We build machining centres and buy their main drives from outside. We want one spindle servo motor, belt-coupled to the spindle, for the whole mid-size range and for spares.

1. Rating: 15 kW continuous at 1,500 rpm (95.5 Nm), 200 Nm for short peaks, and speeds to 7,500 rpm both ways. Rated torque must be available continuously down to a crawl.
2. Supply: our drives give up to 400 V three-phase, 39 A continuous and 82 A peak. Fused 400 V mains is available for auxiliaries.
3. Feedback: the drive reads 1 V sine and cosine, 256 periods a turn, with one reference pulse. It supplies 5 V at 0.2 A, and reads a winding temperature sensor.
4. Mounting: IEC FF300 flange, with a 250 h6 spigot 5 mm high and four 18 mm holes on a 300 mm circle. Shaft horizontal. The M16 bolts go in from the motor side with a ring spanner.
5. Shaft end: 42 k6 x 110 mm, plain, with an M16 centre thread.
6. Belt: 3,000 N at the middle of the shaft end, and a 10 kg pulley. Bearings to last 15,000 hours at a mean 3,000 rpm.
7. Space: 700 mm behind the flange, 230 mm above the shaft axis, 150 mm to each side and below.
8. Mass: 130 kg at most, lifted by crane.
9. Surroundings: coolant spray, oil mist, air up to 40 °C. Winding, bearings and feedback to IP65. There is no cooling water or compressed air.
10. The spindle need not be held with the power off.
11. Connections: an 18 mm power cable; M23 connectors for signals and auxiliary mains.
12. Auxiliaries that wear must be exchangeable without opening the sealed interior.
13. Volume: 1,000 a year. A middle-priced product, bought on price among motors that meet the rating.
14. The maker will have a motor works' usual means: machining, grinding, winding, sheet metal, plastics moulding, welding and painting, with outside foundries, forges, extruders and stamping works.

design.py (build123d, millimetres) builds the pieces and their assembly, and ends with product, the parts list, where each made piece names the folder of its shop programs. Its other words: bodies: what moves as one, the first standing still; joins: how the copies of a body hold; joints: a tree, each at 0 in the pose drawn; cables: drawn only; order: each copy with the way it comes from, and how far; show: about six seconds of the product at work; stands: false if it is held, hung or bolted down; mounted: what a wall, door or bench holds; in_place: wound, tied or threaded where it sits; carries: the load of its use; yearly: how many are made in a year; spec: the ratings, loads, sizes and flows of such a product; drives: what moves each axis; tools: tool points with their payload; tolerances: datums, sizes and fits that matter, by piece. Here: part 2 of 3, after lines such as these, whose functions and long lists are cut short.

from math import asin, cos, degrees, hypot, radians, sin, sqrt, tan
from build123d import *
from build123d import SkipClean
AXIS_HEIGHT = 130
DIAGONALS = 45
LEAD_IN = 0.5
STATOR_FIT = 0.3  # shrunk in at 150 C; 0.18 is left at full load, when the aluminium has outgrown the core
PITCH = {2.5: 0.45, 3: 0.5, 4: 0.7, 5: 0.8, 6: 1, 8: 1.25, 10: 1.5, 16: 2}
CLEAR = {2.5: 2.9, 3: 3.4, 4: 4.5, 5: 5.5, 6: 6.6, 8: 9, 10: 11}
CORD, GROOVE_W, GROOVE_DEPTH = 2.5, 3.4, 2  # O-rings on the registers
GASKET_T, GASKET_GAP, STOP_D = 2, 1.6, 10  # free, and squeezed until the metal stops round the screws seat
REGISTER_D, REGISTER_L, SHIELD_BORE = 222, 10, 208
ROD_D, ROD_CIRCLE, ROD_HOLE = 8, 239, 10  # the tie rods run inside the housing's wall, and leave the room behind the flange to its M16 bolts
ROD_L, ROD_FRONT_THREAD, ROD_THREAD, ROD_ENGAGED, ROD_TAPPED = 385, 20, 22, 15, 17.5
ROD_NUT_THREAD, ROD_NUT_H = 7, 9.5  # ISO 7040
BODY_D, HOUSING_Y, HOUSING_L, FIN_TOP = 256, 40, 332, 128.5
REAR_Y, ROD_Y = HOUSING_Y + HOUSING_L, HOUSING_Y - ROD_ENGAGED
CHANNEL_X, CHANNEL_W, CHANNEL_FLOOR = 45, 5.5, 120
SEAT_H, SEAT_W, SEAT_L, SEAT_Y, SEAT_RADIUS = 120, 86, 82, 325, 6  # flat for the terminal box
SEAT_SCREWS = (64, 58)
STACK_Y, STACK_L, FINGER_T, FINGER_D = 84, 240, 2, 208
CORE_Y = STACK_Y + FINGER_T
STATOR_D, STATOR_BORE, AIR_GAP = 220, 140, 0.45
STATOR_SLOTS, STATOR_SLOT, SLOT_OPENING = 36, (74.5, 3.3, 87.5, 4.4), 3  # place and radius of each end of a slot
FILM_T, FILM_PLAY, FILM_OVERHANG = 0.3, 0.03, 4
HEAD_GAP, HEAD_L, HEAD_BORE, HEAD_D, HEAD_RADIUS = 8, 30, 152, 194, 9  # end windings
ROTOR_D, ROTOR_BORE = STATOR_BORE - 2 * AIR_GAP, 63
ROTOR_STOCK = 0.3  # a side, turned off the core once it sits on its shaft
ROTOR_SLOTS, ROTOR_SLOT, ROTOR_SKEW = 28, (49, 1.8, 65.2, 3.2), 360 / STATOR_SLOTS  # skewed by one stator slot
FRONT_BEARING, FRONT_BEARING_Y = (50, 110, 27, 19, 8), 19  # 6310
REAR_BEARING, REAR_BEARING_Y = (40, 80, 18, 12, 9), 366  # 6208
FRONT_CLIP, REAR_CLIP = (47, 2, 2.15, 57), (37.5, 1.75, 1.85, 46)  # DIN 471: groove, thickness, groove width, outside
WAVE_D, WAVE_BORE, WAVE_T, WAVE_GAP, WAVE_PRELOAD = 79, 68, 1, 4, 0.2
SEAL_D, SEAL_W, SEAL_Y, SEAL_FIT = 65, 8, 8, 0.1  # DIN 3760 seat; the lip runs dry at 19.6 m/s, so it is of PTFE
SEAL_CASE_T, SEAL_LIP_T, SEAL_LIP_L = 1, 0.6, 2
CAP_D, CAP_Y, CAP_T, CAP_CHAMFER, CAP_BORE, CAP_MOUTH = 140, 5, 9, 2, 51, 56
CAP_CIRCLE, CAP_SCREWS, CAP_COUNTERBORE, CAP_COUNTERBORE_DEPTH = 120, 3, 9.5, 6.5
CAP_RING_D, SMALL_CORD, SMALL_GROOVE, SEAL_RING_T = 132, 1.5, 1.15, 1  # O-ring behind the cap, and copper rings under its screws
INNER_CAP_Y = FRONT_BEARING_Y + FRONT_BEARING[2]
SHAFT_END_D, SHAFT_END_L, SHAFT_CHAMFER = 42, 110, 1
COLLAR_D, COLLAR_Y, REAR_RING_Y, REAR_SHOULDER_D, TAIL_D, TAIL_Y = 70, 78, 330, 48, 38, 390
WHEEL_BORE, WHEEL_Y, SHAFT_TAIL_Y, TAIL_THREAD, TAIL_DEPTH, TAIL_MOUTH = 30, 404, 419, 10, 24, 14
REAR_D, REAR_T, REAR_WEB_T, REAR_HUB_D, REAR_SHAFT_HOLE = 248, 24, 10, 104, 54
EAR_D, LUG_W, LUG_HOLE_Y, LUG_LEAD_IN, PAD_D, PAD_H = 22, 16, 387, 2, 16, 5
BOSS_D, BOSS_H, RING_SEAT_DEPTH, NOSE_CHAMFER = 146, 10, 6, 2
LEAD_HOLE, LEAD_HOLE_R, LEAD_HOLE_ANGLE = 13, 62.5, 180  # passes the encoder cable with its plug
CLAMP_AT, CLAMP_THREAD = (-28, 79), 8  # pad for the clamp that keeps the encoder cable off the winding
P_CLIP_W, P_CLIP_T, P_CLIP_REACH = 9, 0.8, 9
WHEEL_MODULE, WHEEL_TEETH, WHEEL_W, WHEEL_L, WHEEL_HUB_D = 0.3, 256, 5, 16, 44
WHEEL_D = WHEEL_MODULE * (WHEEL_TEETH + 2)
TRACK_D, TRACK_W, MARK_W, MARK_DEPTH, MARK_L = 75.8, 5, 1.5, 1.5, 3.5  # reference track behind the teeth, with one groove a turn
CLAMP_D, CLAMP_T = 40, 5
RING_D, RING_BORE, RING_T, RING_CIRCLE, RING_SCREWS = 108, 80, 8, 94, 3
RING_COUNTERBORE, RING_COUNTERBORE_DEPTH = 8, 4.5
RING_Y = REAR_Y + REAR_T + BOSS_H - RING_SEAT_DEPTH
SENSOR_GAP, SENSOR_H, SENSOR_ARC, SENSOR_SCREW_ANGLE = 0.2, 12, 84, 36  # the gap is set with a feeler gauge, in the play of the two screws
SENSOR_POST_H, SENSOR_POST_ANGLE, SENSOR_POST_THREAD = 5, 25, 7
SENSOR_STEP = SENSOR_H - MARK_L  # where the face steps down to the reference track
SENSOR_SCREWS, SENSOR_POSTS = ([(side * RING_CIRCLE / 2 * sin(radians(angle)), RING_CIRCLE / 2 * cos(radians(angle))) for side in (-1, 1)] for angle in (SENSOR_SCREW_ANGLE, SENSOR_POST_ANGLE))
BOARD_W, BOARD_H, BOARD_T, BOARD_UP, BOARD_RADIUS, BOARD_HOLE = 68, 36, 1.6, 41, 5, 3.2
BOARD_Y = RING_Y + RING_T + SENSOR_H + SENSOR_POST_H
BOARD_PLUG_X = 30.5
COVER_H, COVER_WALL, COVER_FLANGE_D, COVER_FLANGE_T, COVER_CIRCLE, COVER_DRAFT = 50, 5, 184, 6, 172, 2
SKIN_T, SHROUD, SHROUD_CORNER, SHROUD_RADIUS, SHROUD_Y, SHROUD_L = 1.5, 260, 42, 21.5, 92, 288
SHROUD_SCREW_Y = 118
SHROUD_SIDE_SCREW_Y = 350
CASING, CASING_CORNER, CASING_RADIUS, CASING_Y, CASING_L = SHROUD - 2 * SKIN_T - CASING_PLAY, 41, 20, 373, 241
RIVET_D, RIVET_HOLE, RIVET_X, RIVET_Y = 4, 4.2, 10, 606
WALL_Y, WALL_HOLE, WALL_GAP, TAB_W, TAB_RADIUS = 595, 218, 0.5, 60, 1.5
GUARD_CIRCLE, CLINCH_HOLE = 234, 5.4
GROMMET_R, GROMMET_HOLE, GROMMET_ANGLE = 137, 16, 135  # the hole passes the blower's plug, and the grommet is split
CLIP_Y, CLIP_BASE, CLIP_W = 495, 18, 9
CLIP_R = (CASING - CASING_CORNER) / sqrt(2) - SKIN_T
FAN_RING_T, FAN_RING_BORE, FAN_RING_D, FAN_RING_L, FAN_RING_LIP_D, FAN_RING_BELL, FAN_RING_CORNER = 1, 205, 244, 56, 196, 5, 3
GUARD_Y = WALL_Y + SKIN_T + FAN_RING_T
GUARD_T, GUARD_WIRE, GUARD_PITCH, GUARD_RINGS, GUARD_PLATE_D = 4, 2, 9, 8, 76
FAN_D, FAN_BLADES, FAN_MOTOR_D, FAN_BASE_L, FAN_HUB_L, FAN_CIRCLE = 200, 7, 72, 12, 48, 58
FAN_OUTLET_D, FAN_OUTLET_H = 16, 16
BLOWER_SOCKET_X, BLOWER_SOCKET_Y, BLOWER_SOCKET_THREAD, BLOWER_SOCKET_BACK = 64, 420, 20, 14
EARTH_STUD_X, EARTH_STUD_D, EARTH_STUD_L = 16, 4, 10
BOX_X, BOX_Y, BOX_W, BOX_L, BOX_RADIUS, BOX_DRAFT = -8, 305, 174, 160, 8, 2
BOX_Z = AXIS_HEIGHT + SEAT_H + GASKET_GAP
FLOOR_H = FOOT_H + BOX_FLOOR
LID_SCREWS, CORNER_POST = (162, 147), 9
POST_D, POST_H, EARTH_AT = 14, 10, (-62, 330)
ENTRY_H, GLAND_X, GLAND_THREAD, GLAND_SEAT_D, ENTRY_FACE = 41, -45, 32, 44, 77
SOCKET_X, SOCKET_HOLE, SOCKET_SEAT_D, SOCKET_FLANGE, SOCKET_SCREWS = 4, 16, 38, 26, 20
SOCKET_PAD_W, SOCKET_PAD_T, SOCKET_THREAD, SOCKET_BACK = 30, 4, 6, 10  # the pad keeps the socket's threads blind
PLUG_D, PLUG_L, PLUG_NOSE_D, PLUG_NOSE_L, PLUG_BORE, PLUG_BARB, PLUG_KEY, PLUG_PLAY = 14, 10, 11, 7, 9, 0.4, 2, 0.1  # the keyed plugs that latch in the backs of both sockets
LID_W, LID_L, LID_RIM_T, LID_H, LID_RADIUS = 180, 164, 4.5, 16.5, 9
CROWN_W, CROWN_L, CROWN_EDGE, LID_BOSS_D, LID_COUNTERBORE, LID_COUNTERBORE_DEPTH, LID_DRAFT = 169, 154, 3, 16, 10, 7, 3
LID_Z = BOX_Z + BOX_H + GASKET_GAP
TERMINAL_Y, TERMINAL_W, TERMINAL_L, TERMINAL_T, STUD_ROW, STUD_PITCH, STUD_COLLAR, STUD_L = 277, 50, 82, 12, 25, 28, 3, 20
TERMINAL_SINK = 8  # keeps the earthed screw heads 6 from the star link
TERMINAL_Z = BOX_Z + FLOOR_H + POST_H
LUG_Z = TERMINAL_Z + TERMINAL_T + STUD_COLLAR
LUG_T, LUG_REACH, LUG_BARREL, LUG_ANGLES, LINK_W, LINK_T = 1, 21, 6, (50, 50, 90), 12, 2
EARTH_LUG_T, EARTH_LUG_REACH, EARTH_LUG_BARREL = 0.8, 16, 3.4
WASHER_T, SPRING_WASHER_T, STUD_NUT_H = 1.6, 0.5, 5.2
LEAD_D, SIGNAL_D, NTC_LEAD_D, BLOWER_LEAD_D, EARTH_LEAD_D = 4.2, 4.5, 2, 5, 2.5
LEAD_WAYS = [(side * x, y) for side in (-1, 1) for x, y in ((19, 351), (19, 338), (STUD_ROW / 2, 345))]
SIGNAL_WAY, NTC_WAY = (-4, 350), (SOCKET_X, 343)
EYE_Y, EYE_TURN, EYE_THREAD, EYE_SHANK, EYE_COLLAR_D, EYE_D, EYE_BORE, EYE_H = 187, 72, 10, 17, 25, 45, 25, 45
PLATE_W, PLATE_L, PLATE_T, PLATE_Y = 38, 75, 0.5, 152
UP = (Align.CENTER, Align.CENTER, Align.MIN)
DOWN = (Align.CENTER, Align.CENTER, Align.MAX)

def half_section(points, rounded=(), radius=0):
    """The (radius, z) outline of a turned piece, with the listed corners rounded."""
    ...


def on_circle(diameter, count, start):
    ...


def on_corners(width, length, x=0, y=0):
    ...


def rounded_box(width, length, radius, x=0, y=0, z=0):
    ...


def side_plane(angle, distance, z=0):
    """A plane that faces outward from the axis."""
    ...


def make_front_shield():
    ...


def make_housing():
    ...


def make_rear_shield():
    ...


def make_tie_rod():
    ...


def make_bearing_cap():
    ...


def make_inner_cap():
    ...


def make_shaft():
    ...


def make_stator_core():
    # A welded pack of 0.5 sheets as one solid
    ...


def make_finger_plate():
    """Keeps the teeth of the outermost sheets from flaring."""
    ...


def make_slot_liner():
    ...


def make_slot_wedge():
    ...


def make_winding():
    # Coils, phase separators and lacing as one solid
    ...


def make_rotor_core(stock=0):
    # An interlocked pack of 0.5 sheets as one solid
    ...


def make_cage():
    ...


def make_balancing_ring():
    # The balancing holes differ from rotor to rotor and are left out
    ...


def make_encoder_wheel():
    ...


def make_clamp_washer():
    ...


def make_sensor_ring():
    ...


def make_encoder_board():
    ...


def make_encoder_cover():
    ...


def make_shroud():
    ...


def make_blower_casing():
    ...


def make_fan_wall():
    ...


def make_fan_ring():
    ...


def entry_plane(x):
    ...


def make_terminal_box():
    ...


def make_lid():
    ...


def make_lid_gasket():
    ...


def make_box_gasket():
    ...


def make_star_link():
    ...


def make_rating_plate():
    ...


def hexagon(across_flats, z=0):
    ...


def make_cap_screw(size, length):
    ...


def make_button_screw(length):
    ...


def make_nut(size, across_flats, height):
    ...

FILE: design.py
def make_lock_nut(size, across_flats, height, overall):
    with BuildPart() as nut:
        extrude(hexagon(across_flats), height)
        with Locations((0, 0, height)):
            Cone(0.47 * across_flats, 0.4 * across_flats, overall - height, align=UP)
        Hole(size / 2)
    return nut.part


def make_washer(bore, outside, thickness):
    with BuildPart() as washer:
        Cylinder(outside / 2, thickness, align=UP)
        Hole(bore / 2)
    return washer.part


def make_pin(diameter, length):
    with BuildPart() as pin:
        Cylinder(diameter / 2, length, align=UP)
        chamfer(pin.edges().filter_by(GeomType.CIRCLE), diameter / 10)
    return pin.part


def make_rivet():
    with BuildPart() as rivet:
        with BuildSketch(Plane.XZ):
            with BuildLine():
                Polyline((3.5, 0), (RIVET_D / 2, 0), (RIVET_D / 2, -2 * SKIN_T), (3.5, -2 * SKIN_T))
                RadiusArc((3.5, -2 * SKIN_T), (0, -2 * SKIN_T - 2.4), 3.76)
                Line((0, -2 * SKIN_T - 2.4), (0, 2.4))
                RadiusArc((0, 2.4), (3.5, 0), 3.76)
            make_face()
        revolve(axis=Axis.Z)
    return rivet.part


def make_clinch_nut():
    with BuildPart() as nut:
        Cylinder(7.9 / 2, 2, align=UP)
        Cylinder(CLINCH_HOLE / 2, 0.9, align=DOWN)
        Hole(2)
    return nut.part


def make_o_ring(bore, cord):
    with BuildPart() as ring:
        Torus((bore + cord) / 2, cord / 2)
    return ring.part


def make_inner_ring(bearing):
    bore, outside, width, ball, balls = bearing
    middle = (bore + outside) / 4
    land = middle - 0.3 * ball
    with BuildPart() as ring:
        revolve(half_section([(bore / 2, 1), (bore / 2 + 1, 0), (land, 0), (land, width), (bore / 2 + 1, width), (bore / 2, width - 1)]), Axis.Z)
        with Locations((0, 0, width / 2)), PolarLocations(middle, balls):
            Sphere(ball / 2)
    return ring.part


def make_outer_ring(bearing):
    bore, outside, width, ball, balls = bearing
    middle = (bore + outside) / 4
    land, lip = middle + 0.3 * ball, middle - 0.3 * ball + 0.1
    with BuildPart() as ring:
        shields = [(land, 0.6), (lip, 0.6), (lip, 1.4), (land, 1.4), (land, width - 1.4), (lip, width - 1.4), (lip, width - 0.6), (land, width - 0.6)]
        revolve(half_section([(outside / 2, 1), (outside / 2 - 1, 0), (land, 0), *shields, (land, width), (outside / 2 - 1, width), (outside / 2, width - 1)]), Axis.Z)
        with Locations((0, 0, width / 2)):
            Torus(middle, ball / 2 + 0.05, mode=Mode.SUBTRACT)
    return ring.part


def make_circlip(clip):
    groove, thickness, _, outside = clip
    with BuildPart() as ring:
        with BuildSketch():
            Circle(outside / 2)
            with Locations((-4.5, groove / 2 + 3), (4.5, groove / 2 + 3)):
                Circle(3.4)
                Circle(1.25, mode=Mode.SUBTRACT)
            Circle(groove / 2, mode=Mode.SUBTRACT)
            Rectangle(3, outside, align=(Align.CENTER, Align.MIN), mode=Mode.SUBTRACT)
        extrude(amount=thickness)
    return ring.part


def make_wave_spring():
    swing = (WAVE_GAP - WAVE_T) / 2 + WAVE_PRELOAD
    rims = [Edge.make_spline([Vector(x, y, (WAVE_GAP - WAVE_T) / 2 + swing * cos(radians(60 * k))) for k, (x, y) in enumerate(on_circle(d, 24, 0))], periodic=True) for d in (WAVE_BORE, WAVE_D)]
    with BuildPart() as spring:
        add(Solid.extrude(Face.make_surface_from_curves(*rims), (0, 0, WAVE_T)))
    return spring.part


def make_shaft_seal():
    """A steel case with one thin lip, which turns outward against spray."""
    r, outside, t = FRONT_BEARING[0] / 2, (SEAL_D + SEAL_FIT) / 2, SEAL_CASE_T
    heel = t + SEAL_LIP_L
    with BuildPart() as seal:
        revolve(half_section([(outside - t, 0), (outside - LEAD_IN, 0), (outside, LEAD_IN), (outside, SEAL_W), (r + 2, SEAL_W), (r, heel), (r, t), (r + SEAL_LIP_T, t),
                              (r + SEAL_LIP_T, heel), (r + 2 + SEAL_LIP_T / 2, SEAL_W - t), (outside - t, SEAL_W - t)]), Axis.Z)
    return seal.part


def make_encoder_sensor():
    teeth, track = WHEEL_D / 2 + SENSOR_GAP, TRACK_D / 2 + SENSOR_GAP
    with BuildPart() as sensor:
        section = half_section([(teeth, 0), (RING_D / 2, 0), (RING_D / 2, SENSOR_H), (track, SENSOR_H), (track, SENSOR_STEP), (teeth, SENSOR_STEP)])
        revolve(section.rotate(Axis.Z, 90 - SENSOR_ARC / 2), Axis.Z, SENSOR_ARC)
        with Locations(*SENSOR_SCREWS):
            Hole(CLEAR[3] / 2)
        with Locations((0, 0, SENSOR_H + SENSOR_POST_H)), Locations(*SENSOR_POSTS):
            Cylinder(3, SENSOR_POST_H, align=DOWN)
            Hole(3 / 2, SENSOR_POST_THREAD)
    return sensor.part


def make_thermistor():
    with BuildPart() as bead:
        Box(4, 10, 2.5, align=UP)
        fillet(bead.edges().group_by(Axis.Z)[-1], 1)
    return bead.part


def make_blower_stator():
    with BuildPart() as stator:
        Cylinder(FAN_MOTOR_D / 2, FAN_BASE_L, align=DOWN)
        Cylinder(FAN_MOTOR_D / 2 - 4.2, FAN_BASE_L + FAN_HUB_L - 4, align=DOWN)
        with PolarLocations(FAN_CIRCLE / 2, 4):
            Hole(2, 9)
        Cylinder(FAN_OUTLET_D / 2, FAN_OUTLET_H, align=UP)
    return stator.part


def make_blower_wheel():
    with BuildPart() as blade:
        for r, chord, angle in ((FAN_MOTOR_D / 2 - 3.5, 30, 48), (68, 52, 34), (FAN_D / 2, 62, 26)):
            with BuildSketch(Plane.YZ.offset(r)):
                with Locations((0, -FAN_HUB_L / 2 + 3)):
                    Rectangle(chord, 1.2, rotation=angle)
        loft()
        Cylinder(FAN_D / 2, 2 * FAN_HUB_L, mode=Mode.INTERSECT)
    with BuildPart() as wheel:
        Cylinder(FAN_MOTOR_D / 2, FAN_HUB_L, align=DOWN)
        fillet(wheel.edges().sort_by(Axis.Z)[0], 3)
        with PolarLocations(0, FAN_BLADES):
            add(blade.part)
        Cylinder(FAN_MOTOR_D / 2 - 4, FAN_HUB_L - 4, align=DOWN, mode=Mode.SUBTRACT)
    return wheel.part


def make_finger_guard():
    with BuildPart() as guard:
        Cylinder(GUARD_PLATE_D / 2, GUARD_T, align=UP)
        with Locations((0, 0, GUARD_T / 2)), PolarLocations(GUARD_CIRCLE / 4, 4, DIAGONALS):
            Cylinder(GUARD_T / 2 - 0.1, GUARD_CIRCLE / 2, rotation=(0, 90, 0))
        for k in range(1, GUARD_RINGS + 1):
            with Locations((0, 0, GUARD_T)):
                Torus(GUARD_PLATE_D / 2 + k * GUARD_PITCH - 2, GUARD_WIRE / 2)
        with PolarLocations(GUARD_CIRCLE / 2, 4, DIAGONALS):
            Cylinder(6, GUARD_T, align=UP)
            Hole(CLEAR[4] / 2)
        with PolarLocations(FAN_CIRCLE / 2, 4):
            Hole(CLEAR[4] / 2)
        Hole(20)
    return guard.part


def make_grommet():
    bore, hole = BLOWER_LEAD_D / 2 + 0.25, GROMMET_HOLE / 2
    with BuildPart() as grommet:
        revolve(half_section([(bore, -1.5), (hole + 1.5, -1.5), (hole + 1.5, 0), (hole, 0), (hole, SKIN_T), (hole + 1.5, SKIN_T), (hole + 1.5, SKIN_T + 1.5), (bore, SKIN_T + 1.5)]), Axis.Z)
    return grommet.part


def make_cable_bush():
    bore, hole = SIGNAL_D / 2, LEAD_HOLE / 2
    with BuildPart() as bush:
        revolve(half_section([(bore, -10), (hole - 0.5, -10), (hole + 0.2, -8), (hole + 0.2, 0), (hole + 0.8, 0), (hole + 0.8, 1.5), (bore, 1.5)]), Axis.Z)
    return bush.part


def make_p_clip():
    bore = SIGNAL_D / 2
    with BuildPart() as clip:
        with BuildSketch(Plane.YZ):
            with Locations((-P_CLIP_W / 2, 0)):
                Rectangle(P_CLIP_REACH + P_CLIP_W / 2, 2 * P_CLIP_T, align=Align.MIN)
            with Locations((P_CLIP_REACH, bore + P_CLIP_T)):
                Circle(bore + P_CLIP_T)
                Circle(bore, mode=Mode.SUBTRACT)
        extrude(amount=P_CLIP_W / 2, both=True)
        Hole(CLEAR[4] / 2)
    return clip.part


def make_cable_clip():
    reach = CLIP_R - GROMMET_R
    with BuildPart() as clip:
        extrude(rounded_box(CLIP_BASE, CLIP_BASE, 2), 1.5)
        with BuildSketch(Plane.XZ):
            Rectangle(CLIP_W / 2, reach, align=(Align.CENTER, Align.MIN))
            with Locations((0, reach)):
                Circle(CLIP_W / 2)
                Circle(BLOWER_LEAD_D / 2, mode=Mode.SUBTRACT)
                Rectangle(0.7 * BLOWER_LEAD_D, CLIP_W, align=(Align.CENTER, Align.MIN), mode=Mode.SUBTRACT)
        extrude(amount=CLIP_W / 2, both=True)
    return clip.part


def socket_mouth(z, pins):
    """The hollow of an M23 socket, with its key and its pins."""
    with BuildSketch(Plane.XY.offset(z)) as mouth:
        Circle(9.5)
        with Locations((0, 9.5)):
            Rectangle(2, 3, mode=Mode.SUBTRACT)
        with PolarLocations(5.5, pins):
            Circle(0.5, mode=Mode.SUBTRACT)
    return mouth.sketch


def plug_nose(play):
    """What enters a socket's back, from z = 0 up: a nose with a key and a latch bead."""
    r, end, bead = PLUG_NOSE_D / 2 + play, PLUG_NOSE_L + play, PLUG_NOSE_L - 3 - play
    with BuildPart() as nose:
        revolve(half_section([(0, 0), (r, 0), (r, bead), (r + PLUG_BARB, bead + PLUG_BARB), (r - PLUG_BARB / 2, end), (0, end)]), Axis.Z)
        Box(PLUG_KEY + 2 * play, r + 1, end, align=(Align.CENTER, Align.MIN, Align.MIN))
    return nose.part


def make_plug():
    with BuildPart() as plug:
        add(plug_nose(0))
        Cylinder(PLUG_BORE / 2, PLUG_NOSE_L, align=UP, mode=Mode.SUBTRACT)
        Box(PLUG_D, 1, PLUG_NOSE_L, align=UP, mode=Mode.SUBTRACT)
        Cylinder(PLUG_D / 2, PLUG_L, align=DOWN)
    return plug.part


def make_signal_socket():
    with BuildPart() as socket:
        extrude(rounded_box(SOCKET_FLANGE, SOCKET_FLANGE, 3), 3)
        Cylinder(23 / 2, 22, align=UP)
        Cylinder(SOCKET_HOLE / 2 - 0.2, SOCKET_BACK, align=DOWN)
        with Locations((0, 0, -SOCKET_BACK)):
            add(plug_nose(PLUG_PLAY), mode=Mode.SUBTRACT)
        extrude(socket_mouth(22, 12), -12, mode=Mode.SUBTRACT)
        revolve(half_section([(9.8, 0), (11.8, 0), (11.8, SMALL_GROOVE), (9.8, SMALL_GROOVE)]), Axis.Z, mode=Mode.SUBTRACT)
        with GridLocations(SOCKET_SCREWS, SOCKET_SCREWS, 2, 2):
            Hole(CLEAR[2.5] / 2)
    return socket.part


def make_blower_socket():
    with BuildPart() as socket:
        extrude(hexagon(25), 4)
        Cylinder(23 / 2, 22, align=UP)
        Cylinder(BLOWER_SOCKET_THREAD / 2, BLOWER_SOCKET_BACK, align=DOWN)
        with Locations((0, 0, -BLOWER_SOCKET_BACK)):
            add(plug_nose(PLUG_PLAY), mode=Mode.SUBTRACT)
        extrude(socket_mouth(22, 4), -12, mode=Mode.SUBTRACT)
    return socket.part


def make_gland():
    with BuildPart() as gland:
        Cylinder(GLAND_THREAD / 2, 8, align=DOWN)
        extrude(hexagon(36), 4)
        extrude(hexagon(36, 9), 12)
        revolve(half_section([(0, 0), (16, 0), (16, 21), (17.5, 21), (13, 28), (0, 28)]), Axis.Z)
        # Bore for the cable, shut by the sealing insert's membrane
        Hole(10.5, 20)
        with Locations((0, 0, 22)):
            Cylinder(10.5, 6, align=UP, mode=Mode.SUBTRACT)
    return gland.part


def studs():
    return [(side * STUD_ROW / 2, row * STUD_PITCH) for side in (-1, 1) for row in (-1, 0, 1)]


def make_terminal_board():
    with BuildPart() as board:
        extrude(rounded_box(TERMINAL_W, TERMINAL_L, 5), TERMINAL_T)
        with Locations(*studs()):
            Cylinder(6.5, TERMINAL_T + STUD_COLLAR, align=UP)
            Cylinder(3, TERMINAL_T + STUD_COLLAR + STUD_L, align=UP)
        with Locations((0, 0, TERMINAL_T)), GridLocations(0, STUD_PITCH, 1, 2):
            CounterBoreHole(CLEAR[5] / 2, 5, TERMINAL_SINK, TERMINAL_T)
    return board.part


def make_lug(bore, outside, thickness, reach, barrel):
    with BuildPart() as lug:
        with BuildSketch():
            Circle(outside / 2)
            Rectangle(reach - 1.5 * barrel + 1, barrel - 1, align=(Align.MIN, Align.CENTER))
            Circle(bore / 2, mode=Mode.SUBTRACT)
        extrude(amount=thickness)
        with Locations((reach, 0, barrel / 2)):
            Cylinder(barrel / 2, 1.5 * barrel, rotation=(0, 90, 0), align=DOWN)
    return lug.part


def make_eye_bolt():
    with BuildPart() as eye:
        Cylinder(EYE_THREAD / 2, EYE_SHANK, align=DOWN)
        revolve(half_section([(0, 0), (EYE_COLLAR_D / 2, 0), (EYE_COLLAR_D / 2, 4), (EYE_COLLAR_D / 2 - 5, 8), (0, 8)]), Axis.Z)
        with Locations((0, 0, EYE_H - EYE_D / 2 + 0.5)):
            Torus((EYE_D + EYE_BORE) / 4, (EYE_D - EYE_BORE) / 4, rotation=(90, 0, 0))
    return eye.part


def at(y, turn=0):
    """A place on the axis: the piece's z points to the rear and its y upward."""
    return Location(Plane((0, y, AXIS_HEIGHT), x_dir=(-1, 0, 0), z_dir=(0, 1, 0))) * Rot(0, 0, turn)


def around(y, diameter, count, start):
    return [at(y) * Pos(x, up) for x, up in on_circle(diameter, count, start)]


def on_sides(angles, distance, y, half_pitch):
    return [at(0) * Location(side_plane(angle, distance, y)) * Pos(side * half_pitch, 0) for angle in angles for side in (-1, 1)]


FLIP = Rot(180, 0, 0)
BOX = Pos(BOX_X, BOX_Y, BOX_Z)
STUDS = [Pos(x, TERMINAL_Y + y, LUG_Z + LINK_T * (x > 0)) * Rot(0, 0, angle if x > 0 else 180 - angle) for (x, y), angle in zip(studs(), 2 * LUG_ANGLES)]
SOCKET = BOX * Location(entry_plane(SOCKET_X))
BLOWER_SOCKET = Pos(BLOWER_SOCKET_X, BLOWER_SOCKET_Y, AXIS_HEIGHT + CASING / 2)
EARTH = Pos(*EARTH_AT, TERMINAL_Z)
EARTH_STUD = Pos(EARTH_STUD_X, BLOWER_SOCKET_Y, AXIS_HEIGHT + CASING / 2) * FLIP
SIGNAL_PLUG, BLOWER_PLUG = SOCKET * Pos(0, 0, -SOCKET_BACK), BLOWER_SOCKET * Pos(0, 0, -BLOWER_SOCKET_BACK)
P_CLIP = at(REAR_Y + REAR_T - REAR_WEB_T - PAD_H) * Pos(*CLAMP_AT) * Rot(0, 180, 0)
NTC = Pos(*NTC_WAY, AXIS_HEIGHT + sqrt((HEAD_D / 2) ** 2 - (abs(NTC_WAY[0]) - 2) ** 2))


def cable(d, finish, corners):
    """A cable on the housing along straight runs, with a bend of just over three diameters at each corner."""
    corners = [Vector(c) for c in corners]
    ways = [(b - a).normalized() for a, b in zip(corners, corners[1:])]
    points = [(corners[0], ways[0])]
    for corner, before, after in zip(corners[1:], ways, ways[1:]):
        radius, half = 3.1 * d, radians(before.get_angle(after)) / 2
        reach, inward = radius * tan(half), (after - before).normalized()
        points += [(corner - before * reach, before), (corner + inward * radius * (1 / cos(half) - 1), (before + after).normalized()), (corner + after * reach, after)]
    points.append((corners[-1], ways[-1]))
    return {"d": d, "finish": finish, "through": [["housing", [round(v, 2) for v in p], [round(v, 3) for v in way]] for p, way in points]}


def winding_lead(way, stud, finish):
    """From the rear end winding up through the gasket, and round the terminal board to its lug."""
    x, y = way
    along = lambda reach: (stud * Pos(reach, 0, LUG_BARREL / 2)).position
    swing = LUG_REACH + (y - along(0).Y - 22) * 0.55
    round_board = [along(swing)] if abs(x) > STUD_ROW / 2 else []
    return cable(LEAD_D, finish, [(x, y, AXIS_HEIGHT + sqrt((HEAD_D / 2 - 0.5) ** 2 - x**2)), (x, y, along(0).Z), *round_board, along(LUG_REACH)])


PLUG_Y, PLUG_Z = BOARD_Y + BOARD_T + 2.5, AXIS_HEIGHT + BOARD_UP
SIGNAL_END, BLOWER_END = ((plug * Pos(0, 0, -PLUG_L)).position for plug in (SIGNAL_PLUG, BLOWER_PLUG))
_, SIGNAL_RUN_Y, SIGNAL_RUN_Z = (P_CLIP * Pos(0, P_CLIP_REACH, SIGNAL_D / 2 + P_CLIP_T)).position
SIGNAL_DIP_Z, SIGNAL_LOOP_Z = AXIS_HEIGHT + 107, LID_Z + 3  # midway between end winding and rear shield; a loop of slack under the lid
SENSOR_END = Vector(-sin(radians(SENSOR_ARC / 2)), 0, cos(radians(SENSOR_ARC / 2))) * (RING_CIRCLE / 2) + Vector(0, RING_Y + RING_T + SENSOR_H / 2, AXIS_HEIGHT)
GROMMET_X, FAN_OUTLET_X, FAN_LEAD_Y = GROMMET_R / sqrt(2), FAN_OUTLET_D / 2 / sqrt(2), GUARD_Y + FAN_OUTLET_H - BLOWER_LEAD_D / 2
EARTH_TAIL, EARTH_LUG_END = (BLOWER_PLUG * Pos(-(PLUG_D + EARTH_LEAD_D + 1) / 2, 0, 0)).position, (EARTH_STUD * Pos(EARTH_LUG_REACH, 0, SKIN_T + EARTH_LUG_BARREL / 2)).position

if __name__ == "__main__":
    finger_plate, liner, wedge = make_finger_plate(), make_slot_liner(), make_slot_wedge()
    balancing_ring, tie_rod, lug, rivet, clinch_nut = make_balancing_ring(), make_tie_rod(), make_lug(6.4, 11, LUG_T, LUG_REACH, LUG_BARREL), make_rivet(), make_clinch_nut()
    shield_o_ring, rod_washer, rod_nut = make_o_ring(217, CORD), make_washer(8.4, 16, WASHER_T), make_lock_nut(ROD_D, 13, ROD_NUT_THREAD, ROD_NUT_H)
    stud_washer, stud_nut, jam_nut, seal_ring = make_washer(6.4, 12, WASHER_T), make_nut(6, 10, STUD_NUT_H), make_nut(6, 10, 3), make_washer(5.2, 8.9, SEAL_RING_T)
    m5x45, m5x22, m5x20, m5x14, m5x12 = (make_cap_screw(5, length) for length in (45, 22, 20, 14, 12))
    m4x12, m4x10, m3x16, m3x6, m25x8 = (make_cap_screw(size, length) for size, length in ((4, 12), (4, 10), (3, 16), (3, 6), (2.5, 8)))
    shroud_screw, casing_screw = make_button_screw(20), make_button_screw(12)
    rear_face, rear_bearing_end = REAR_Y + REAR_T, REAR_BEARING_Y + REAR_BEARING[2]
    assembly = Compound(children=[
        at(HOUSING_Y) * make_housing(),  # Housing-1
        at(0) * make_front_shield(),  # Front shield-1
        at(REAR_Y) * make_rear_shield(),  # Rear shield-1
        *[at(y) * shield_o_ring for y in (HOUSING_Y + REGISTER_L / 2, REAR_Y - REGISTER_L / 2)],  # Shield O-ring
        *[place * tie_rod for place in around(ROD_Y, ROD_CIRCLE, 4, DIAGONALS)],  # Tie rod
        *[place * rod_washer for place in around(rear_face, ROD_CIRCLE, 4, DIAGONALS)],  # Rod washer
        *[place * rod_nut for place in around(rear_face + WASHER_T, ROD_CIRCLE, 4, DIAGONALS)],  # Rod nut
        at(CORE_Y) * make_stator_core(),  # Stator core-1
        *[at(y) * finger_plate for y in (STACK_Y, STACK_Y + STACK_L - FINGER_T)],  # Finger plate
        *[at(STACK_Y - FILM_OVERHANG, k * 360 / STATOR_SLOTS) * liner for k in range(STATOR_SLOTS)],  # Slot liner
        *[at(STACK_Y - FILM_OVERHANG, k * 360 / STATOR_SLOTS) * wedge for k in range(STATOR_SLOTS)],  # Slot wedge
        at(STACK_Y) * make_winding(),  # Stator winding-1
        NTC * make_thermistor(),  # Thermistor-1
        at(0) * make_shaft(),  # Shaft-1
        at(STACK_Y) * make_rotor_core(),  # Rotor core-1
        at(STACK_Y) * make_cage(),  # Rotor cage-1
        *[place * balancing_ring for place in (at(COLLAR_Y) * FLIP, at(REAR_RING_Y))],  # Balancing ring
        at(FRONT_BEARING_Y) * make_inner_ring(FRONT_BEARING),  # Front bearing inner ring-1
        at(FRONT_BEARING_Y) * make_outer_ring(FRONT_BEARING),  # Front bearing outer ring-1
        at(FRONT_BEARING_Y - FRONT_CLIP[1]) * make_circlip(FRONT_CLIP),  # Front circlip-1
        at(REAR_BEARING_Y) * make_inner_ring(REAR_BEARING),  # Rear bearing inner ring-1
        at(REAR_BEARING_Y) * make_outer_ring(REAR_BEARING),  # Rear bearing outer ring-1
        at(rear_bearing_end) * make_circlip(REAR_CLIP),  # Rear circlip-1
        at(rear_bearing_end) * make_wave_spring(),  # Wave spring-1
        at(CAP_Y) * make_bearing_cap(),  # Bearing cap-1
        at(INNER_CAP_Y) * make_inner_cap(),  # Inner cap-1
        at(SEAL_Y) * make_shaft_seal(),  # Shaft seal-1
        at(CAP_Y + CAP_T - SMALL_GROOVE / 2) * make_o_ring(CAP_RING_D, SMALL_CORD),  # Cap O-ring-1
        *[place * FLIP * seal_ring for place in around(CAP_Y + CAP_COUNTERBORE_DEPTH, CAP_CIRCLE, CAP_SCREWS, 90)],  # Sealing ring
        *[place * FLIP * m5x45 for place in around(CAP_Y + CAP_COUNTERBORE_DEPTH - SEAL_RING_T, CAP_CIRCLE, CAP_SCREWS, 90)],  # Cap screw
        at(WHEEL_Y) * make_encoder_wheel(),  # Encoder wheel-1
        at(WHEEL_Y + WHEEL_L) * make_clamp_washer(),  # Clamp washer-1
        at(WHEEL_Y + WHEEL_L + CLAMP_T) * make_cap_screw(TAIL_THREAD, 25),  # Wheel screw-1
        at(RING_Y) * make_sensor_ring(),  # Sensor ring-1
        *[place * m4x12 for place in around(RING_Y + RING_T - RING_COUNTERBORE_DEPTH, RING_CIRCLE, RING_SCREWS, -90)],  # Ring screw
        at(RING_Y + RING_T) * make_encoder_sensor(),  # Encoder sensor-1
        at(BOARD_Y) * make_encoder_board(),  # Encoder board-1
        *[at(RING_Y + RING_T + SENSOR_H) * Pos(x, up) * m3x16 for x, up in SENSOR_SCREWS],  # Sensor screw
        *[at(BOARD_Y + BOARD_T) * Pos(x, up) * m3x6 for x, up in SENSOR_POSTS],  # Post screw
        around(rear_face + BOSS_H, 2 * LEAD_HOLE_R, 1, LEAD_HOLE_ANGLE)[0] * make_cable_bush(),  # Cable bush-1
        P_CLIP * make_p_clip(),  # Cable clamp-1
        P_CLIP * Pos(0, 0, 2 * P_CLIP_T) * make_cap_screw(4, 8),  # Clamp screw-1
        at(rear_face + BOSS_H / 2) * make_o_ring(141, CORD),  # Cover O-ring-1
        at(rear_face) * make_encoder_cover(),  # Encoder cover-1
        *[place * m5x14 for place in around(rear_face + COVER_FLANGE_T, COVER_CIRCLE, 4, 0)],  # Cover screw
        at(SHROUD_Y) * make_shroud(),  # Shroud-1
        *[place * shroud_screw for place in on_sides([90], SHROUD / 2, SHROUD_SCREW_Y, CHANNEL_X) + on_sides([0, 180], SHROUD / 2, SHROUD_SIDE_SCREW_Y, CHANNEL_X)],  # Shroud screw
        Pos(0, EYE_Y, AXIS_HEIGHT + SHROUD / 2) * Rot(0, 0, EYE_TURN) * make_eye_bolt(),  # Lifting eye-1
        at(0) * Location(side_plane(135, (SHROUD - SHROUD_CORNER) / sqrt(2), PLATE_Y)) * make_rating_plate(),  # Rating plate-1

        at(CASING_Y) * make_blower_casing(),  # Blower casing-1
        *[place * casing_screw for place in on_sides([0, 180], CASING / 2, LUG_HOLE_Y, CHANNEL_X)],  # Casing screw
        at(WALL_Y) * make_fan_wall(),  # Fan wall-1
        *[place * rivet for place in on_sides([0, 90, 180], CASING / 2, RIVET_Y, RIVET_X)],  # Rivet
        *[place * FLIP * clinch_nut for place in around(WALL_Y, GUARD_CIRCLE, 4, DIAGONALS)],  # Clinch nut
        at(GUARD_Y - FAN_RING_L) * make_fan_ring(),  # Fan ring-1
        at(GUARD_Y) * make_finger_guard(),  # Finger guard-1
        *[place * m4x10 for place in around(GUARD_Y + GUARD_T, GUARD_CIRCLE, 4, DIAGONALS) + around(GUARD_Y + GUARD_T, FAN_CIRCLE, 4, 0)],  # Blower screw
        at(GUARD_Y) * make_blower_stator(),  # Blower stator-1
        at(GUARD_Y - FAN_BASE_L - 0.2) * make_blower_wheel(),  # Blower wheel-1
        around(WALL_Y, 2 * GROMMET_R, 1, GROMMET_ANGLE)[0] * make_grommet(),  # Grommet-1
        at(0) * Location(side_plane(GROMMET_ANGLE, CLIP_R, CLIP_Y)) * FLIP * make_cable_clip(),  # Cable clip-1
        BLOWER_SOCKET * make_blower_socket(),  # Blower socket-1
        BLOWER_PLUG * make_plug(),  # Blower plug-1
        BLOWER_SOCKET * Pos(0, 0, -SKIN_T) * FLIP * make_nut(BLOWER_SOCKET_THREAD, 24, 3),  # Socket nut-1
        EARTH_STUD * make_pin(EARTH_STUD_D, EARTH_STUD_L),  # Earth stud-1
        EARTH_STUD * Pos(0, 0, SKIN_T) * make_lug(4.3, 8, EARTH_LUG_T, EARTH_LUG_REACH, EARTH_LUG_BARREL),  # Earth lug-1
        EARTH_STUD * Pos(0, 0, SKIN_T + EARTH_LUG_T) * make_lock_nut(EARTH_STUD_D, 7, 3.2, 5),  # Earth nut-1
        Pos(0, SEAT_Y, BOX_Z - (GASKET_T + GASKET_GAP) / 2) * make_box_gasket(),  # Box gasket-1
        BOX * make_terminal_box(),  # Terminal box-1
        *[Pos(x, y, BOX_Z + FLOOR_H - 1) * m5x22 for x, y in on_corners(*SEAT_SCREWS, 0, SEAT_Y)],  # Box screw
        Pos(0, TERMINAL_Y, TERMINAL_Z) * make_terminal_board(),  # Terminal board-1
        *[Pos(0, TERMINAL_Y + side * STUD_PITCH / 2, TERMINAL_Z + TERMINAL_T - TERMINAL_SINK) * m5x12 for side in (-1, 1)],  # Board screw
        *[stud * lug for stud in STUDS],  # Lead lug
        Pos(STUD_ROW / 2, TERMINAL_Y, LUG_Z) * make_star_link(),  # Star link-1
        *[place * stud_washer for place in [stud * Pos(0, 0, LUG_T) for stud in STUDS] + [EARTH]],  # Terminal washer
        *[stud * Pos(0, 0, LUG_T + WASHER_T) * stud_nut for stud in STUDS],  # Terminal nut
        *[stud * Pos(0, 0, LUG_T + WASHER_T + STUD_NUT_H) * jam_nut for stud in STUDS],  # Terminal lock nut
        EARTH * Pos(0, 0, WASHER_T) * make_washer(6.4, 12, SPRING_WASHER_T),  # Spring washer-1
        EARTH * Pos(0, 0, WASHER_T + SPRING_WASHER_T) * make_cap_screw(6, 10),  # Earth screw-1
        BOX * Location(entry_plane(GLAND_X)) * make_gland(),  # Cable gland-1
        SOCKET * make_signal_socket(),  # Signal socket-1
        SIGNAL_PLUG * make_plug(),  # Signal plug-1
        SOCKET * Pos(0, 0, SMALL_GROOVE / 2) * make_o_ring(20, SMALL_CORD),  # Socket O-ring-1
        *[SOCKET * Pos(x, y, 3) * m25x8 for x, y in on_corners(SOCKET_SCREWS, SOCKET_SCREWS)],  # Socket screw
        Pos(BOX_X, BOX_Y, LID_Z - (GASKET_T + GASKET_GAP) / 2) * make_lid_gasket(),  # Lid gasket-1
        Pos(BOX_X, BOX_Y, LID_Z) * make_lid(),  # Lid-1
        *[Pos(x, y, LID_Z + LID_H - LID_COUNTERBORE_DEPTH) * m5x20 for x, y in on_corners(*LID_SCREWS, BOX_X, BOX_Y)],  # Lid screw
    ])


def copies(piece, count, first=1):
    return [f"{piece}-{k}" for k in range(first, first + count)]


def put(pieces, way, travel):
    return {"put": [pieces] if isinstance(pieces, str) else pieces, "from": list(way), "travel": travel}


def made(folder, material, finish, **more):
    return {"folder": folder, "material": material, "finish": finish, **more}


def bought(name, material, finish, grams, **more):
    return {"bought": name, "material": material, "finish": finish, "grams": grams, **more}


def thread(male, d, pitch, start, end, x=0, y=0):
    return {"male": male, "d": d, "pitch": pitch, "from": [x, y, start], "to": [x, y, end]}


BLACK = "#23232a paint"
FRONT, REAR, ABOVE, BELOW, LEFT, RIGHT = (0, -1, 0), (0, 1, 0), (0, 0, 1), (0, 0, -1), (-1, 0, 0), (1, 0, 0)
FRONT_BEARING_NAME = "deep-groove ball bearing 6310-2Z/C3, polyamide cage, high-speed polyurea grease for life, 8000 rpm, 50 x 110 x 27"
REAR_BEARING_NAME = "deep-groove ball bearing 6208-2Z/C3, 40 x 80 x 18"
BLOWER_NAME = "axial fan 200 mm with external-rotor motor, 400 V three-phase 55 W 2700 rpm, with thermal cut-out"
LINERS, WEDGES = copies("Slot liner", STATOR_SLOTS), copies("Slot wedge", STATOR_SLOTS)

product = {
    "name": "Main spindle motor 15 kW",
    "yearly": 1000,
    "pieces": {
        "Housing": made("housing", "aluminium 6063-T6", BLACK),
        "Front shield": made("front_shield", "cast iron", BLACK),
        "Rear shield": made("rear_shield", "cast iron", BLACK),
        "Tie rod": made("tie_rod", "alloy steel 42CrMo4", "blackened steel", threads=[thread(True, ROD_D, 1.25, ROD_FRONT_THREAD, 0), thread(True, ROD_D, 1.25, ROD_L - ROD_THREAD, ROD_L)]),
        "Finger plate": made("finger_plate", "steel DC01", "steel"),
        "Slot liner": made("slot_liner", "PET", "white plastic", flexible=True),
        "Slot wedge": made("slot_wedge", "PET", "white plastic", flexible=True),
        "Rotor cage": made("rotor_cage", "aluminium A380", "aluminium"),
        "Shaft": made("shaft", "steel C45", "steel"),
        "Balancing ring": made("balancing_ring", "steel C45", "steel"),
        "Bearing cap": made("bearing_cap", "steel C45", "zinc steel"),
        "Inner cap": made("inner_cap", "steel C45", "blackened steel"),
        "Encoder wheel": made("encoder_wheel", "steel C45", "steel"),
        "Clamp washer": made("clamp_washer", "free-cutting steel 11SMnPb30", "blackened steel"),
        "Sensor ring": made("sensor_ring", "aluminium 6061-T6", "aluminium"),
        "Encoder board": made("encoder_board", "FR4", "green plastic"),
        "Encoder cover": made("encoder_cover", "aluminium A356", BLACK),
        "Shroud": made("shroud", "steel DC01", BLACK),
        "Blower casing": made("blower_casing", "steel DC01", BLACK),
        "Fan wall": made("fan_wall", "steel DC01", BLACK),
        "Fan ring": made("fan_ring", "steel DC01", BLACK),
        "Terminal box": made("terminal_box", "aluminium A356", BLACK),
        "Lid": made("lid", "aluminium A356", BLACK),
        "Box gasket": made("box_gasket", "rubber NBR", "black rubber"),
        "Lid gasket": made("lid_gasket", "rubber NBR", "black rubber"),
        "Star link": made("star_link", "brass C260", "brass"),
        "Rating plate": made("rating_plate", "aluminium 5052-H32", "#6f7078 paint"),
        "Stator core": bought(f"stator lamination pack {STATOR_D + STATOR_FIT:g}/140, 36 slots, 472 sheets of 0.5, welded and ground", "electrical steel M400-50A", "#5c6068 steel", 30400),
        "Rotor core": bought(f"rotor lamination pack {ROTOR_D + 2 * ROTOR_STOCK:.1f}/63 with stock to turn, 28 slots skewed by {ROTOR_SKEW:g} degrees, 480 sheets of 0.5, interlocked", "electrical steel M400-50A", "#5c6068 steel", 16800),
        "Stator winding": bought("enamelled copper wire 0.8 mm class F, three-phase four-pole motor winding, 54 turns a phase, 300 V 39 A", "copper", "copper", 9000),
        "Thermistor": bought("NTC thermistor 10 kOhm, winding sensor", "PBT-GF30", "blue plastic", 1),
        "Front bearing inner ring": bought(FRONT_BEARING_NAME, "bearing steel 100Cr6", "steel", 550),
        "Front bearing outer ring": bought(FRONT_BEARING_NAME, "bearing steel 100Cr6", "steel", 530),
        "Rear bearing inner ring": bought(REAR_BEARING_NAME, "bearing steel 100Cr6", "steel", 190),
        "Rear bearing outer ring": bought(REAR_BEARING_NAME, "bearing steel 100Cr6", "steel", 180),
        "Front circlip": bought("circlip DIN 471 50 x 2", "spring steel", "blackened steel", 10, flexible=True),
        "Rear circlip": bought("circlip DIN 471 40 x 1.75", "spring steel", "blackened steel", 6, flexible=True),
        "Wave spring": bought("wave spring washer 79 x 68 x 1 for a 6208 bearing, four waves, 5.3 mm free, 400 N at 4 mm", "spring steel", "blackened steel", 10, flexible=True),
        "Shaft seal": bought("radial shaft seal 50 x 65 x 8 with a low-friction PTFE lip in a stainless case, for dry running to 30 m/s", "PTFE", "black plastic", 25, flexible=True),
        "Shield O-ring": {"bought": "ORING 217x2.5", "material": "rubber NBR"},
        "Cover O-ring": {"bought": "ORING 141x2.5", "material": "rubber NBR"},
        "Cap O-ring": {"bought": "ORING 132x1.5", "material": "rubber FKM"},
        "Sealing ring": bought("copper sealing ring DIN 7603 A 5 x 9 x 1", "copper", "copper", 0.4),
        "Socket O-ring": {"bought": "ORING 20x1.5", "material": "rubber FKM"},
        "Encoder sensor": bought("magnetoresistive gear-tooth sensor for module 0.3, sine, cosine and reference bridges, 5 V, with brass inserts", "PBT-GF30", "black plastic", 25,
                                 threads=[thread(False, 3, 0.5, SENSOR_H + SENSOR_POST_H, SENSOR_H + SENSOR_POST_H - SENSOR_POST_THREAD, x, y) for x, y in SENSOR_POSTS]),
        "Blower stator": bought(BLOWER_NAME, "aluminium A380", "black paint", 950, threads=[thread(False, 4, 0.7, 0, -9, x, y) for x, y in on_circle(FAN_CIRCLE, 4, 0)]),
        "Blower wheel": bought(BLOWER_NAME, "steel DC01", "black paint", 650),
        "Finger guard": bought("wire finger guard with motor plate for a 200 mm axial fan", "mild steel S235", "black paint", 230),
        "Grommet": bought("split cable grommet 5.5 x 16 x 1.5", "rubber EPDM", "black rubber", 1),
        "Cable bush": bought("split cable bush 4.5 x 13", "silicone", "black rubber", 1),
        "Cable clamp": bought("P-clip for 4.5 mm cable, M4, heat-stabilised", "PA6", "black plastic", 0.5),
        "Cable clip": bought("self-adhesive stand-off cable clip for 5 mm", "PA6", "white plastic", 1),
        "Blower socket": bought("M23 panel feed-through socket, 3 poles and earth, 400 V 8 A, with an earth tail, M20 x 1.5", "brass C360", "nickel", 45, threads=[thread(True, BLOWER_SOCKET_THREAD, 1.5, 0, -BLOWER_SOCKET_BACK)]),
        "Blower plug": bought("keyed latching plug, 3 poles and earth, 400 V 8 A, sealed", "PA6", "black plastic", 4),
        "Socket nut": bought("lock nut M20 x 1.5, 24 across flats", "brass C360", "nickel", 5, threads=[thread(False, BLOWER_SOCKET_THREAD, 1.5, 0, 3)]),
        "Signal socket": bought("M23 flange feed-through socket, 12 poles, IP67", "brass C360", "nickel", 45),
        "Signal plug": bought("keyed latching plug, 12 poles, with click-in crimp contacts", "PA6", "black plastic", 4),
        "Cable gland": bought("EMC cable gland M32 x 1.5 with O-ring and sealing insert, 11 to 21 mm, IP68", "brass C360", "nickel", 110, threads=[thread(True, GLAND_THREAD, 1.5, 0, -8)]),
        "Terminal board": bought("motor terminal board 82 x 50, six M6 studs, 690 V 63 A", "bakelite", "#7a2a22 plastic", 130,
                                 threads=[thread(True, 6, 1, TERMINAL_T + STUD_COLLAR, TERMINAL_T + STUD_COLLAR + STUD_L, x, y) for x, y in studs()]),
        "Lead lug": bought("ring terminal DIN 46234 6-6", "copper", "tin", 3),
        "Earth lug": bought("ring terminal DIN 46234 4-1", "copper", "tin", 0.7),
        "Lifting eye": bought("lifting eye bolt DIN 580 M10", "steel C45", BLACK, 110, threads=[thread(True, EYE_THREAD, 1.5, 0, -EYE_SHANK)]),
        "Rod washer": {"bought": "ISO7089 M8"},
        # Tightened to 12 kN (20 N m), a rod carries 19 kN at full heat and 8 kN at -20 C; the nut's proof load is 38 kN.
        "Rod nut": bought("prevailing-torque hexagon nut ISO 7040 M8, class 10", "bolt steel 23MnB4", "zinc steel", 6, threads=[thread(False, ROD_D, PITCH[ROD_D], 0, ROD_NUT_THREAD)]),
        "Clamp screw": {"bought": "ISO4762 M4x8"},
        "Cap screw": {"bought": "ISO4762 M5x45", "finish": "blackened steel"},
        "Wheel screw": {"bought": "ISO4762 M10x25"},
        "Ring screw": {"bought": "ISO4762 M4x12"},
        "Sensor screw": {"bought": "ISO4762 M3x16"},
        "Post screw": {"bought": "ISO4762 M3x6"},
        "Cover screw": {"bought": "ISO4762 M5x14"},
        "Shroud screw": {"bought": "ISO7380 M5x20", "finish": "zinc steel"},
        "Casing screw": {"bought": "ISO7380 M5x12", "finish": "zinc steel"},
        "Rivet": {"bought": "RIVET 4x3", "finish": "aluminium"},
        "Clinch nut": {"bought": "CLINCH M4"},
        "Blower screw": {"bought": "ISO4762 M4x10"},
        "Box screw": {"bought": "ISO4762 M5x22"},
        "Board screw": {"bought": "ISO4762 M5x12"},
        "Terminal washer": {"bought": "ISO7089 M6", "finish": "brass"},
        "Spring washer": {"bought": "DIN137 M6"},
        "Terminal nut": {"bought": "ISO4032 M6", "finish": "brass"},
        "Terminal lock nut": {"bought": "ISO4035 M6", "finish": "brass"},
        "Earth screw": {"bought": "ISO4762 M6x10"},
        "Earth stud": {"bought": "STUD M4x10"},
        "Earth nut": {"bought": "ISO10511 M4"},
        "Socket screw": {"bought": "ISO4762 M2.5x8"},
        "Lid screw": {"bought": "ISO4762 M5x20", "finish": "blackened steel"},
    },
    "bodies": {
        "housing": ["Housing-1"],
        "rotor": ["Shaft-1", "Rotor core-1", "Rotor cage-1", *copies("Balancing ring", 2), "Front bearing inner ring-1", "Rear bearing inner ring-1",
                  "Front circlip-1", "Rear circlip-1", "Encoder wheel-1", "Clamp washer-1", "Wheel screw-1"],
        "blower wheel": ["Blower wheel-1"],
    },
    "joins": [
        ["Stator core-1", "Housing-1", "press"],  # shrunk in
        *[[plate, "Stator core-1", "weld"] for plate in copies("Finger plate", 2)],  # TIG tacks on the rim
        ["Rotor core-1", "Shaft-1", "press"],  # shrunk on
        ["Rotor cage-1", "Rotor core-1", "overmould"],  # die cast into the slots
        *[[liner, piece, "glue"] for liner in LINERS for piece in ("Stator core-1", "Stator winding-1")],  # impregnating varnish
        *[[wedge, piece, "glue"] for wedge, liner in zip(WEDGES, LINERS) for piece in (liner, "Stator winding-1")],  # impregnating varnish
        *[[ring, shield, "snap"] for ring, shield in (("Shield O-ring-1", "Front shield-1"), ("Shield O-ring-2", "Rear shield-1"), ("Cover O-ring-1", "Rear shield-1"))],  # stretched into their grooves, with no catch
        ["Thermistor-1", "Stator winding-1", "glue"],  # laced in and varnished
        *[[ring, "Shaft-1", "press"] for ring in (*copies("Balancing ring", 2), "Front bearing inner ring-1", "Rear bearing inner ring-1")],
        *[[clip, "Shaft-1", "snap"] for clip in ("Front circlip-1", "Rear circlip-1")],
        ["Shaft seal-1", "Bearing cap-1", "press"],
        *[[nut, "Fan wall-1", "press"] for nut in copies("Clinch nut", 4)],
        ["Earth stud-1", "Blower casing-1", "press"],
        ["Cable bush-1", "Rear shield-1", "press"],
        *[[f"{line} plug-1", f"{line} socket-1", "snap"] for line in ("Signal", "Blower")],
        ["Cable clip-1", "Blower casing-1", "glue"],
        ["Rating plate-1", "Shroud-1", "glue"],
    ],
    "joints": [
        {"name": "spindle", "type": "hinge", "on": "housing", "moves": "rotor", "at": [0, FRONT_BEARING_Y + FRONT_BEARING[2] / 2, AXIS_HEIGHT], "axis": [0, 1, 0]},
        {"name": "blower", "type": "hinge", "on": "housing", "moves": "blower wheel", "at": [0, GUARD_Y - FAN_BASE_L - FAN_HUB_L / 2, AXIS_HEIGHT], "axis": [0, 1, 0]},
    ],
    # 15 kW at 1500 rpm is 95.5 N m; the top speed is 7500 rpm. The peak torque and the blower's figures are estimates.
    "drives": [
        {"joint": "spindle", "by": ["Stator winding-1", "Rotor cage-1"], "rated": 95.5, "peak": 200, "speed": 7500 * 6, "brake": False},
        {"joint": "blower", "by": ["Blower stator-1", "Blower wheel-1"], "rated": 0.12, "peak": 0.25, "speed": 2700 * 6, "brake": False},
    ],
    "tools": [{"on": "Shaft-1", "at": [0, -SHAFT_END_L / 2, AXIS_HEIGHT], "payload_kg": 10}],  # a belt pulley, estimated
    # Supply rails, all from the machine's cabinet:
    #   motor: fused inverter, three-phase, 300 V at 1500 rpm and 400 V at most, 39 A (82 A peak), through the gland to studs U1 V1 W1 on the left.
    #          Six 6 mm2 leads reach the winding; the link joins U2 V2 W2 in star. The earth goes on the M6 screw, and through the box's bare stops to lid and housing.
    #   encoder: drive, 5 V, 0.2 A at most, through the signal socket, its plug and the shielded cable to the encoder board, which feeds and amplifies the sensor.
    #          The cable comes with both its plugs on, has four pairs (supply, A, B and the reference R) and wears a class H sleeve inside the motor.
    #   thermistor: the drive's temperature input, through the signal socket and a twin lead whose two contacts click into the signal plug.
    #   blower: fused mains, 400 V three-phase, 0.15 A, through the blower socket and the plug on the fan's four-core cable; the socket's earth also goes to the casing's stud.
    # There is no brake. The machine's stop button acts on the inverter, which brakes electrically and then takes the torque off.
    "cables": [
        *[winding_lead(way, stud, finish) for way, stud, finish in zip(LEAD_WAYS, STUDS, 2 * ("red rubber", "yellow rubber", "blue rubber"))],
        cable(SIGNAL_D, "grey plastic", [SIGNAL_END + Vector(0, 0, 2), SIGNAL_END + Vector(0, -24, 2), (SOCKET_X, SIGNAL_END.Y - 24, SIGNAL_LOOP_Z), (SOCKET_X + 44, SIGNAL_END.Y - 38, SIGNAL_LOOP_Z),
                                         (SOCKET_X + 44, SIGNAL_END.Y, SIGNAL_LOOP_Z), (*SIGNAL_WAY, SIGNAL_LOOP_Z), (*SIGNAL_WAY, SIGNAL_DIP_Z), (SIGNAL_WAY[0], SIGNAL_RUN_Y, SIGNAL_RUN_Z),
                                         (LEAD_HOLE_R - 16, SIGNAL_RUN_Y, SIGNAL_RUN_Z), (LEAD_HOLE_R, SIGNAL_RUN_Y, AXIS_HEIGHT + 50), (LEAD_HOLE_R, SIGNAL_RUN_Y, AXIS_HEIGHT),
                                         (LEAD_HOLE_R, PLUG_Y, AXIS_HEIGHT), (LEAD_HOLE_R - 12, PLUG_Y, PLUG_Z), (BOARD_PLUG_X + 3, PLUG_Y, PLUG_Z)]),
        cable(2.5, "black plastic", [SENSOR_END, SENSOR_END + Vector(-15, 0, -13.5), (-BOARD_PLUG_X - 21, PLUG_Y, PLUG_Z), (-BOARD_PLUG_X - 3, PLUG_Y, PLUG_Z)]),
        cable(NTC_LEAD_D, "white plastic", [NTC.position + Vector(0, 0, 2.5), (*NTC_WAY, SIGNAL_END.Z - 4), SIGNAL_END + Vector(0, 0, -4)]),
        cable(BLOWER_LEAD_D, "black plastic", [(FAN_OUTLET_X, FAN_LEAD_Y, AXIS_HEIGHT + FAN_OUTLET_X), (GROMMET_X, FAN_LEAD_Y, AXIS_HEIGHT + GROMMET_X),
                                               (GROMMET_X, BLOWER_SOCKET_Y + 60, AXIS_HEIGHT + GROMMET_X), BLOWER_END + Vector(0, 0, -19), BLOWER_END]),
        cable(EARTH_LEAD_D, "green plastic", [*(EARTH_TAIL + Vector(x, 0, z) for x, z in ((0, 0), (0, -9), (-17, -9))), EARTH_LUG_END + Vector(9, 0, 0), EARTH_LUG_END]),
    ],
    # Threads without a lock nut or spring washer are set in thread-locker, which also seals the eye; it is not drawn
    "order": [
        put("Housing-1", ABOVE, 10),
        {"group": "stator", "steps": [
            put("Stator core-1", ABOVE, 10),
            put("Finger plate-1", FRONT, 5),
            put("Finger plate-2", REAR, 5),
            put(LINERS, REAR, 260),
            {"put": ["Stator winding-1"], "in_place": "wound"},
            put(WEDGES, REAR, 300),
            put("Thermistor-1", ABOVE, 20)]},
        put("@stator", REAR, 340),
        # The leads lie coiled in the bore until the shroud is on; then they are drawn up through its opening.
        put("Shroud-1", REAR, 360),  # sprung open a millimetre on its way
        put(copies("Shroud screw", 2), ABOVE, 25),
        put(copies("Shroud screw", 2, 3), LEFT, 25),
        put(copies("Shroud screw", 2, 5), RIGHT, 25),
        put("Lifting eye-1", ABOVE, 25),
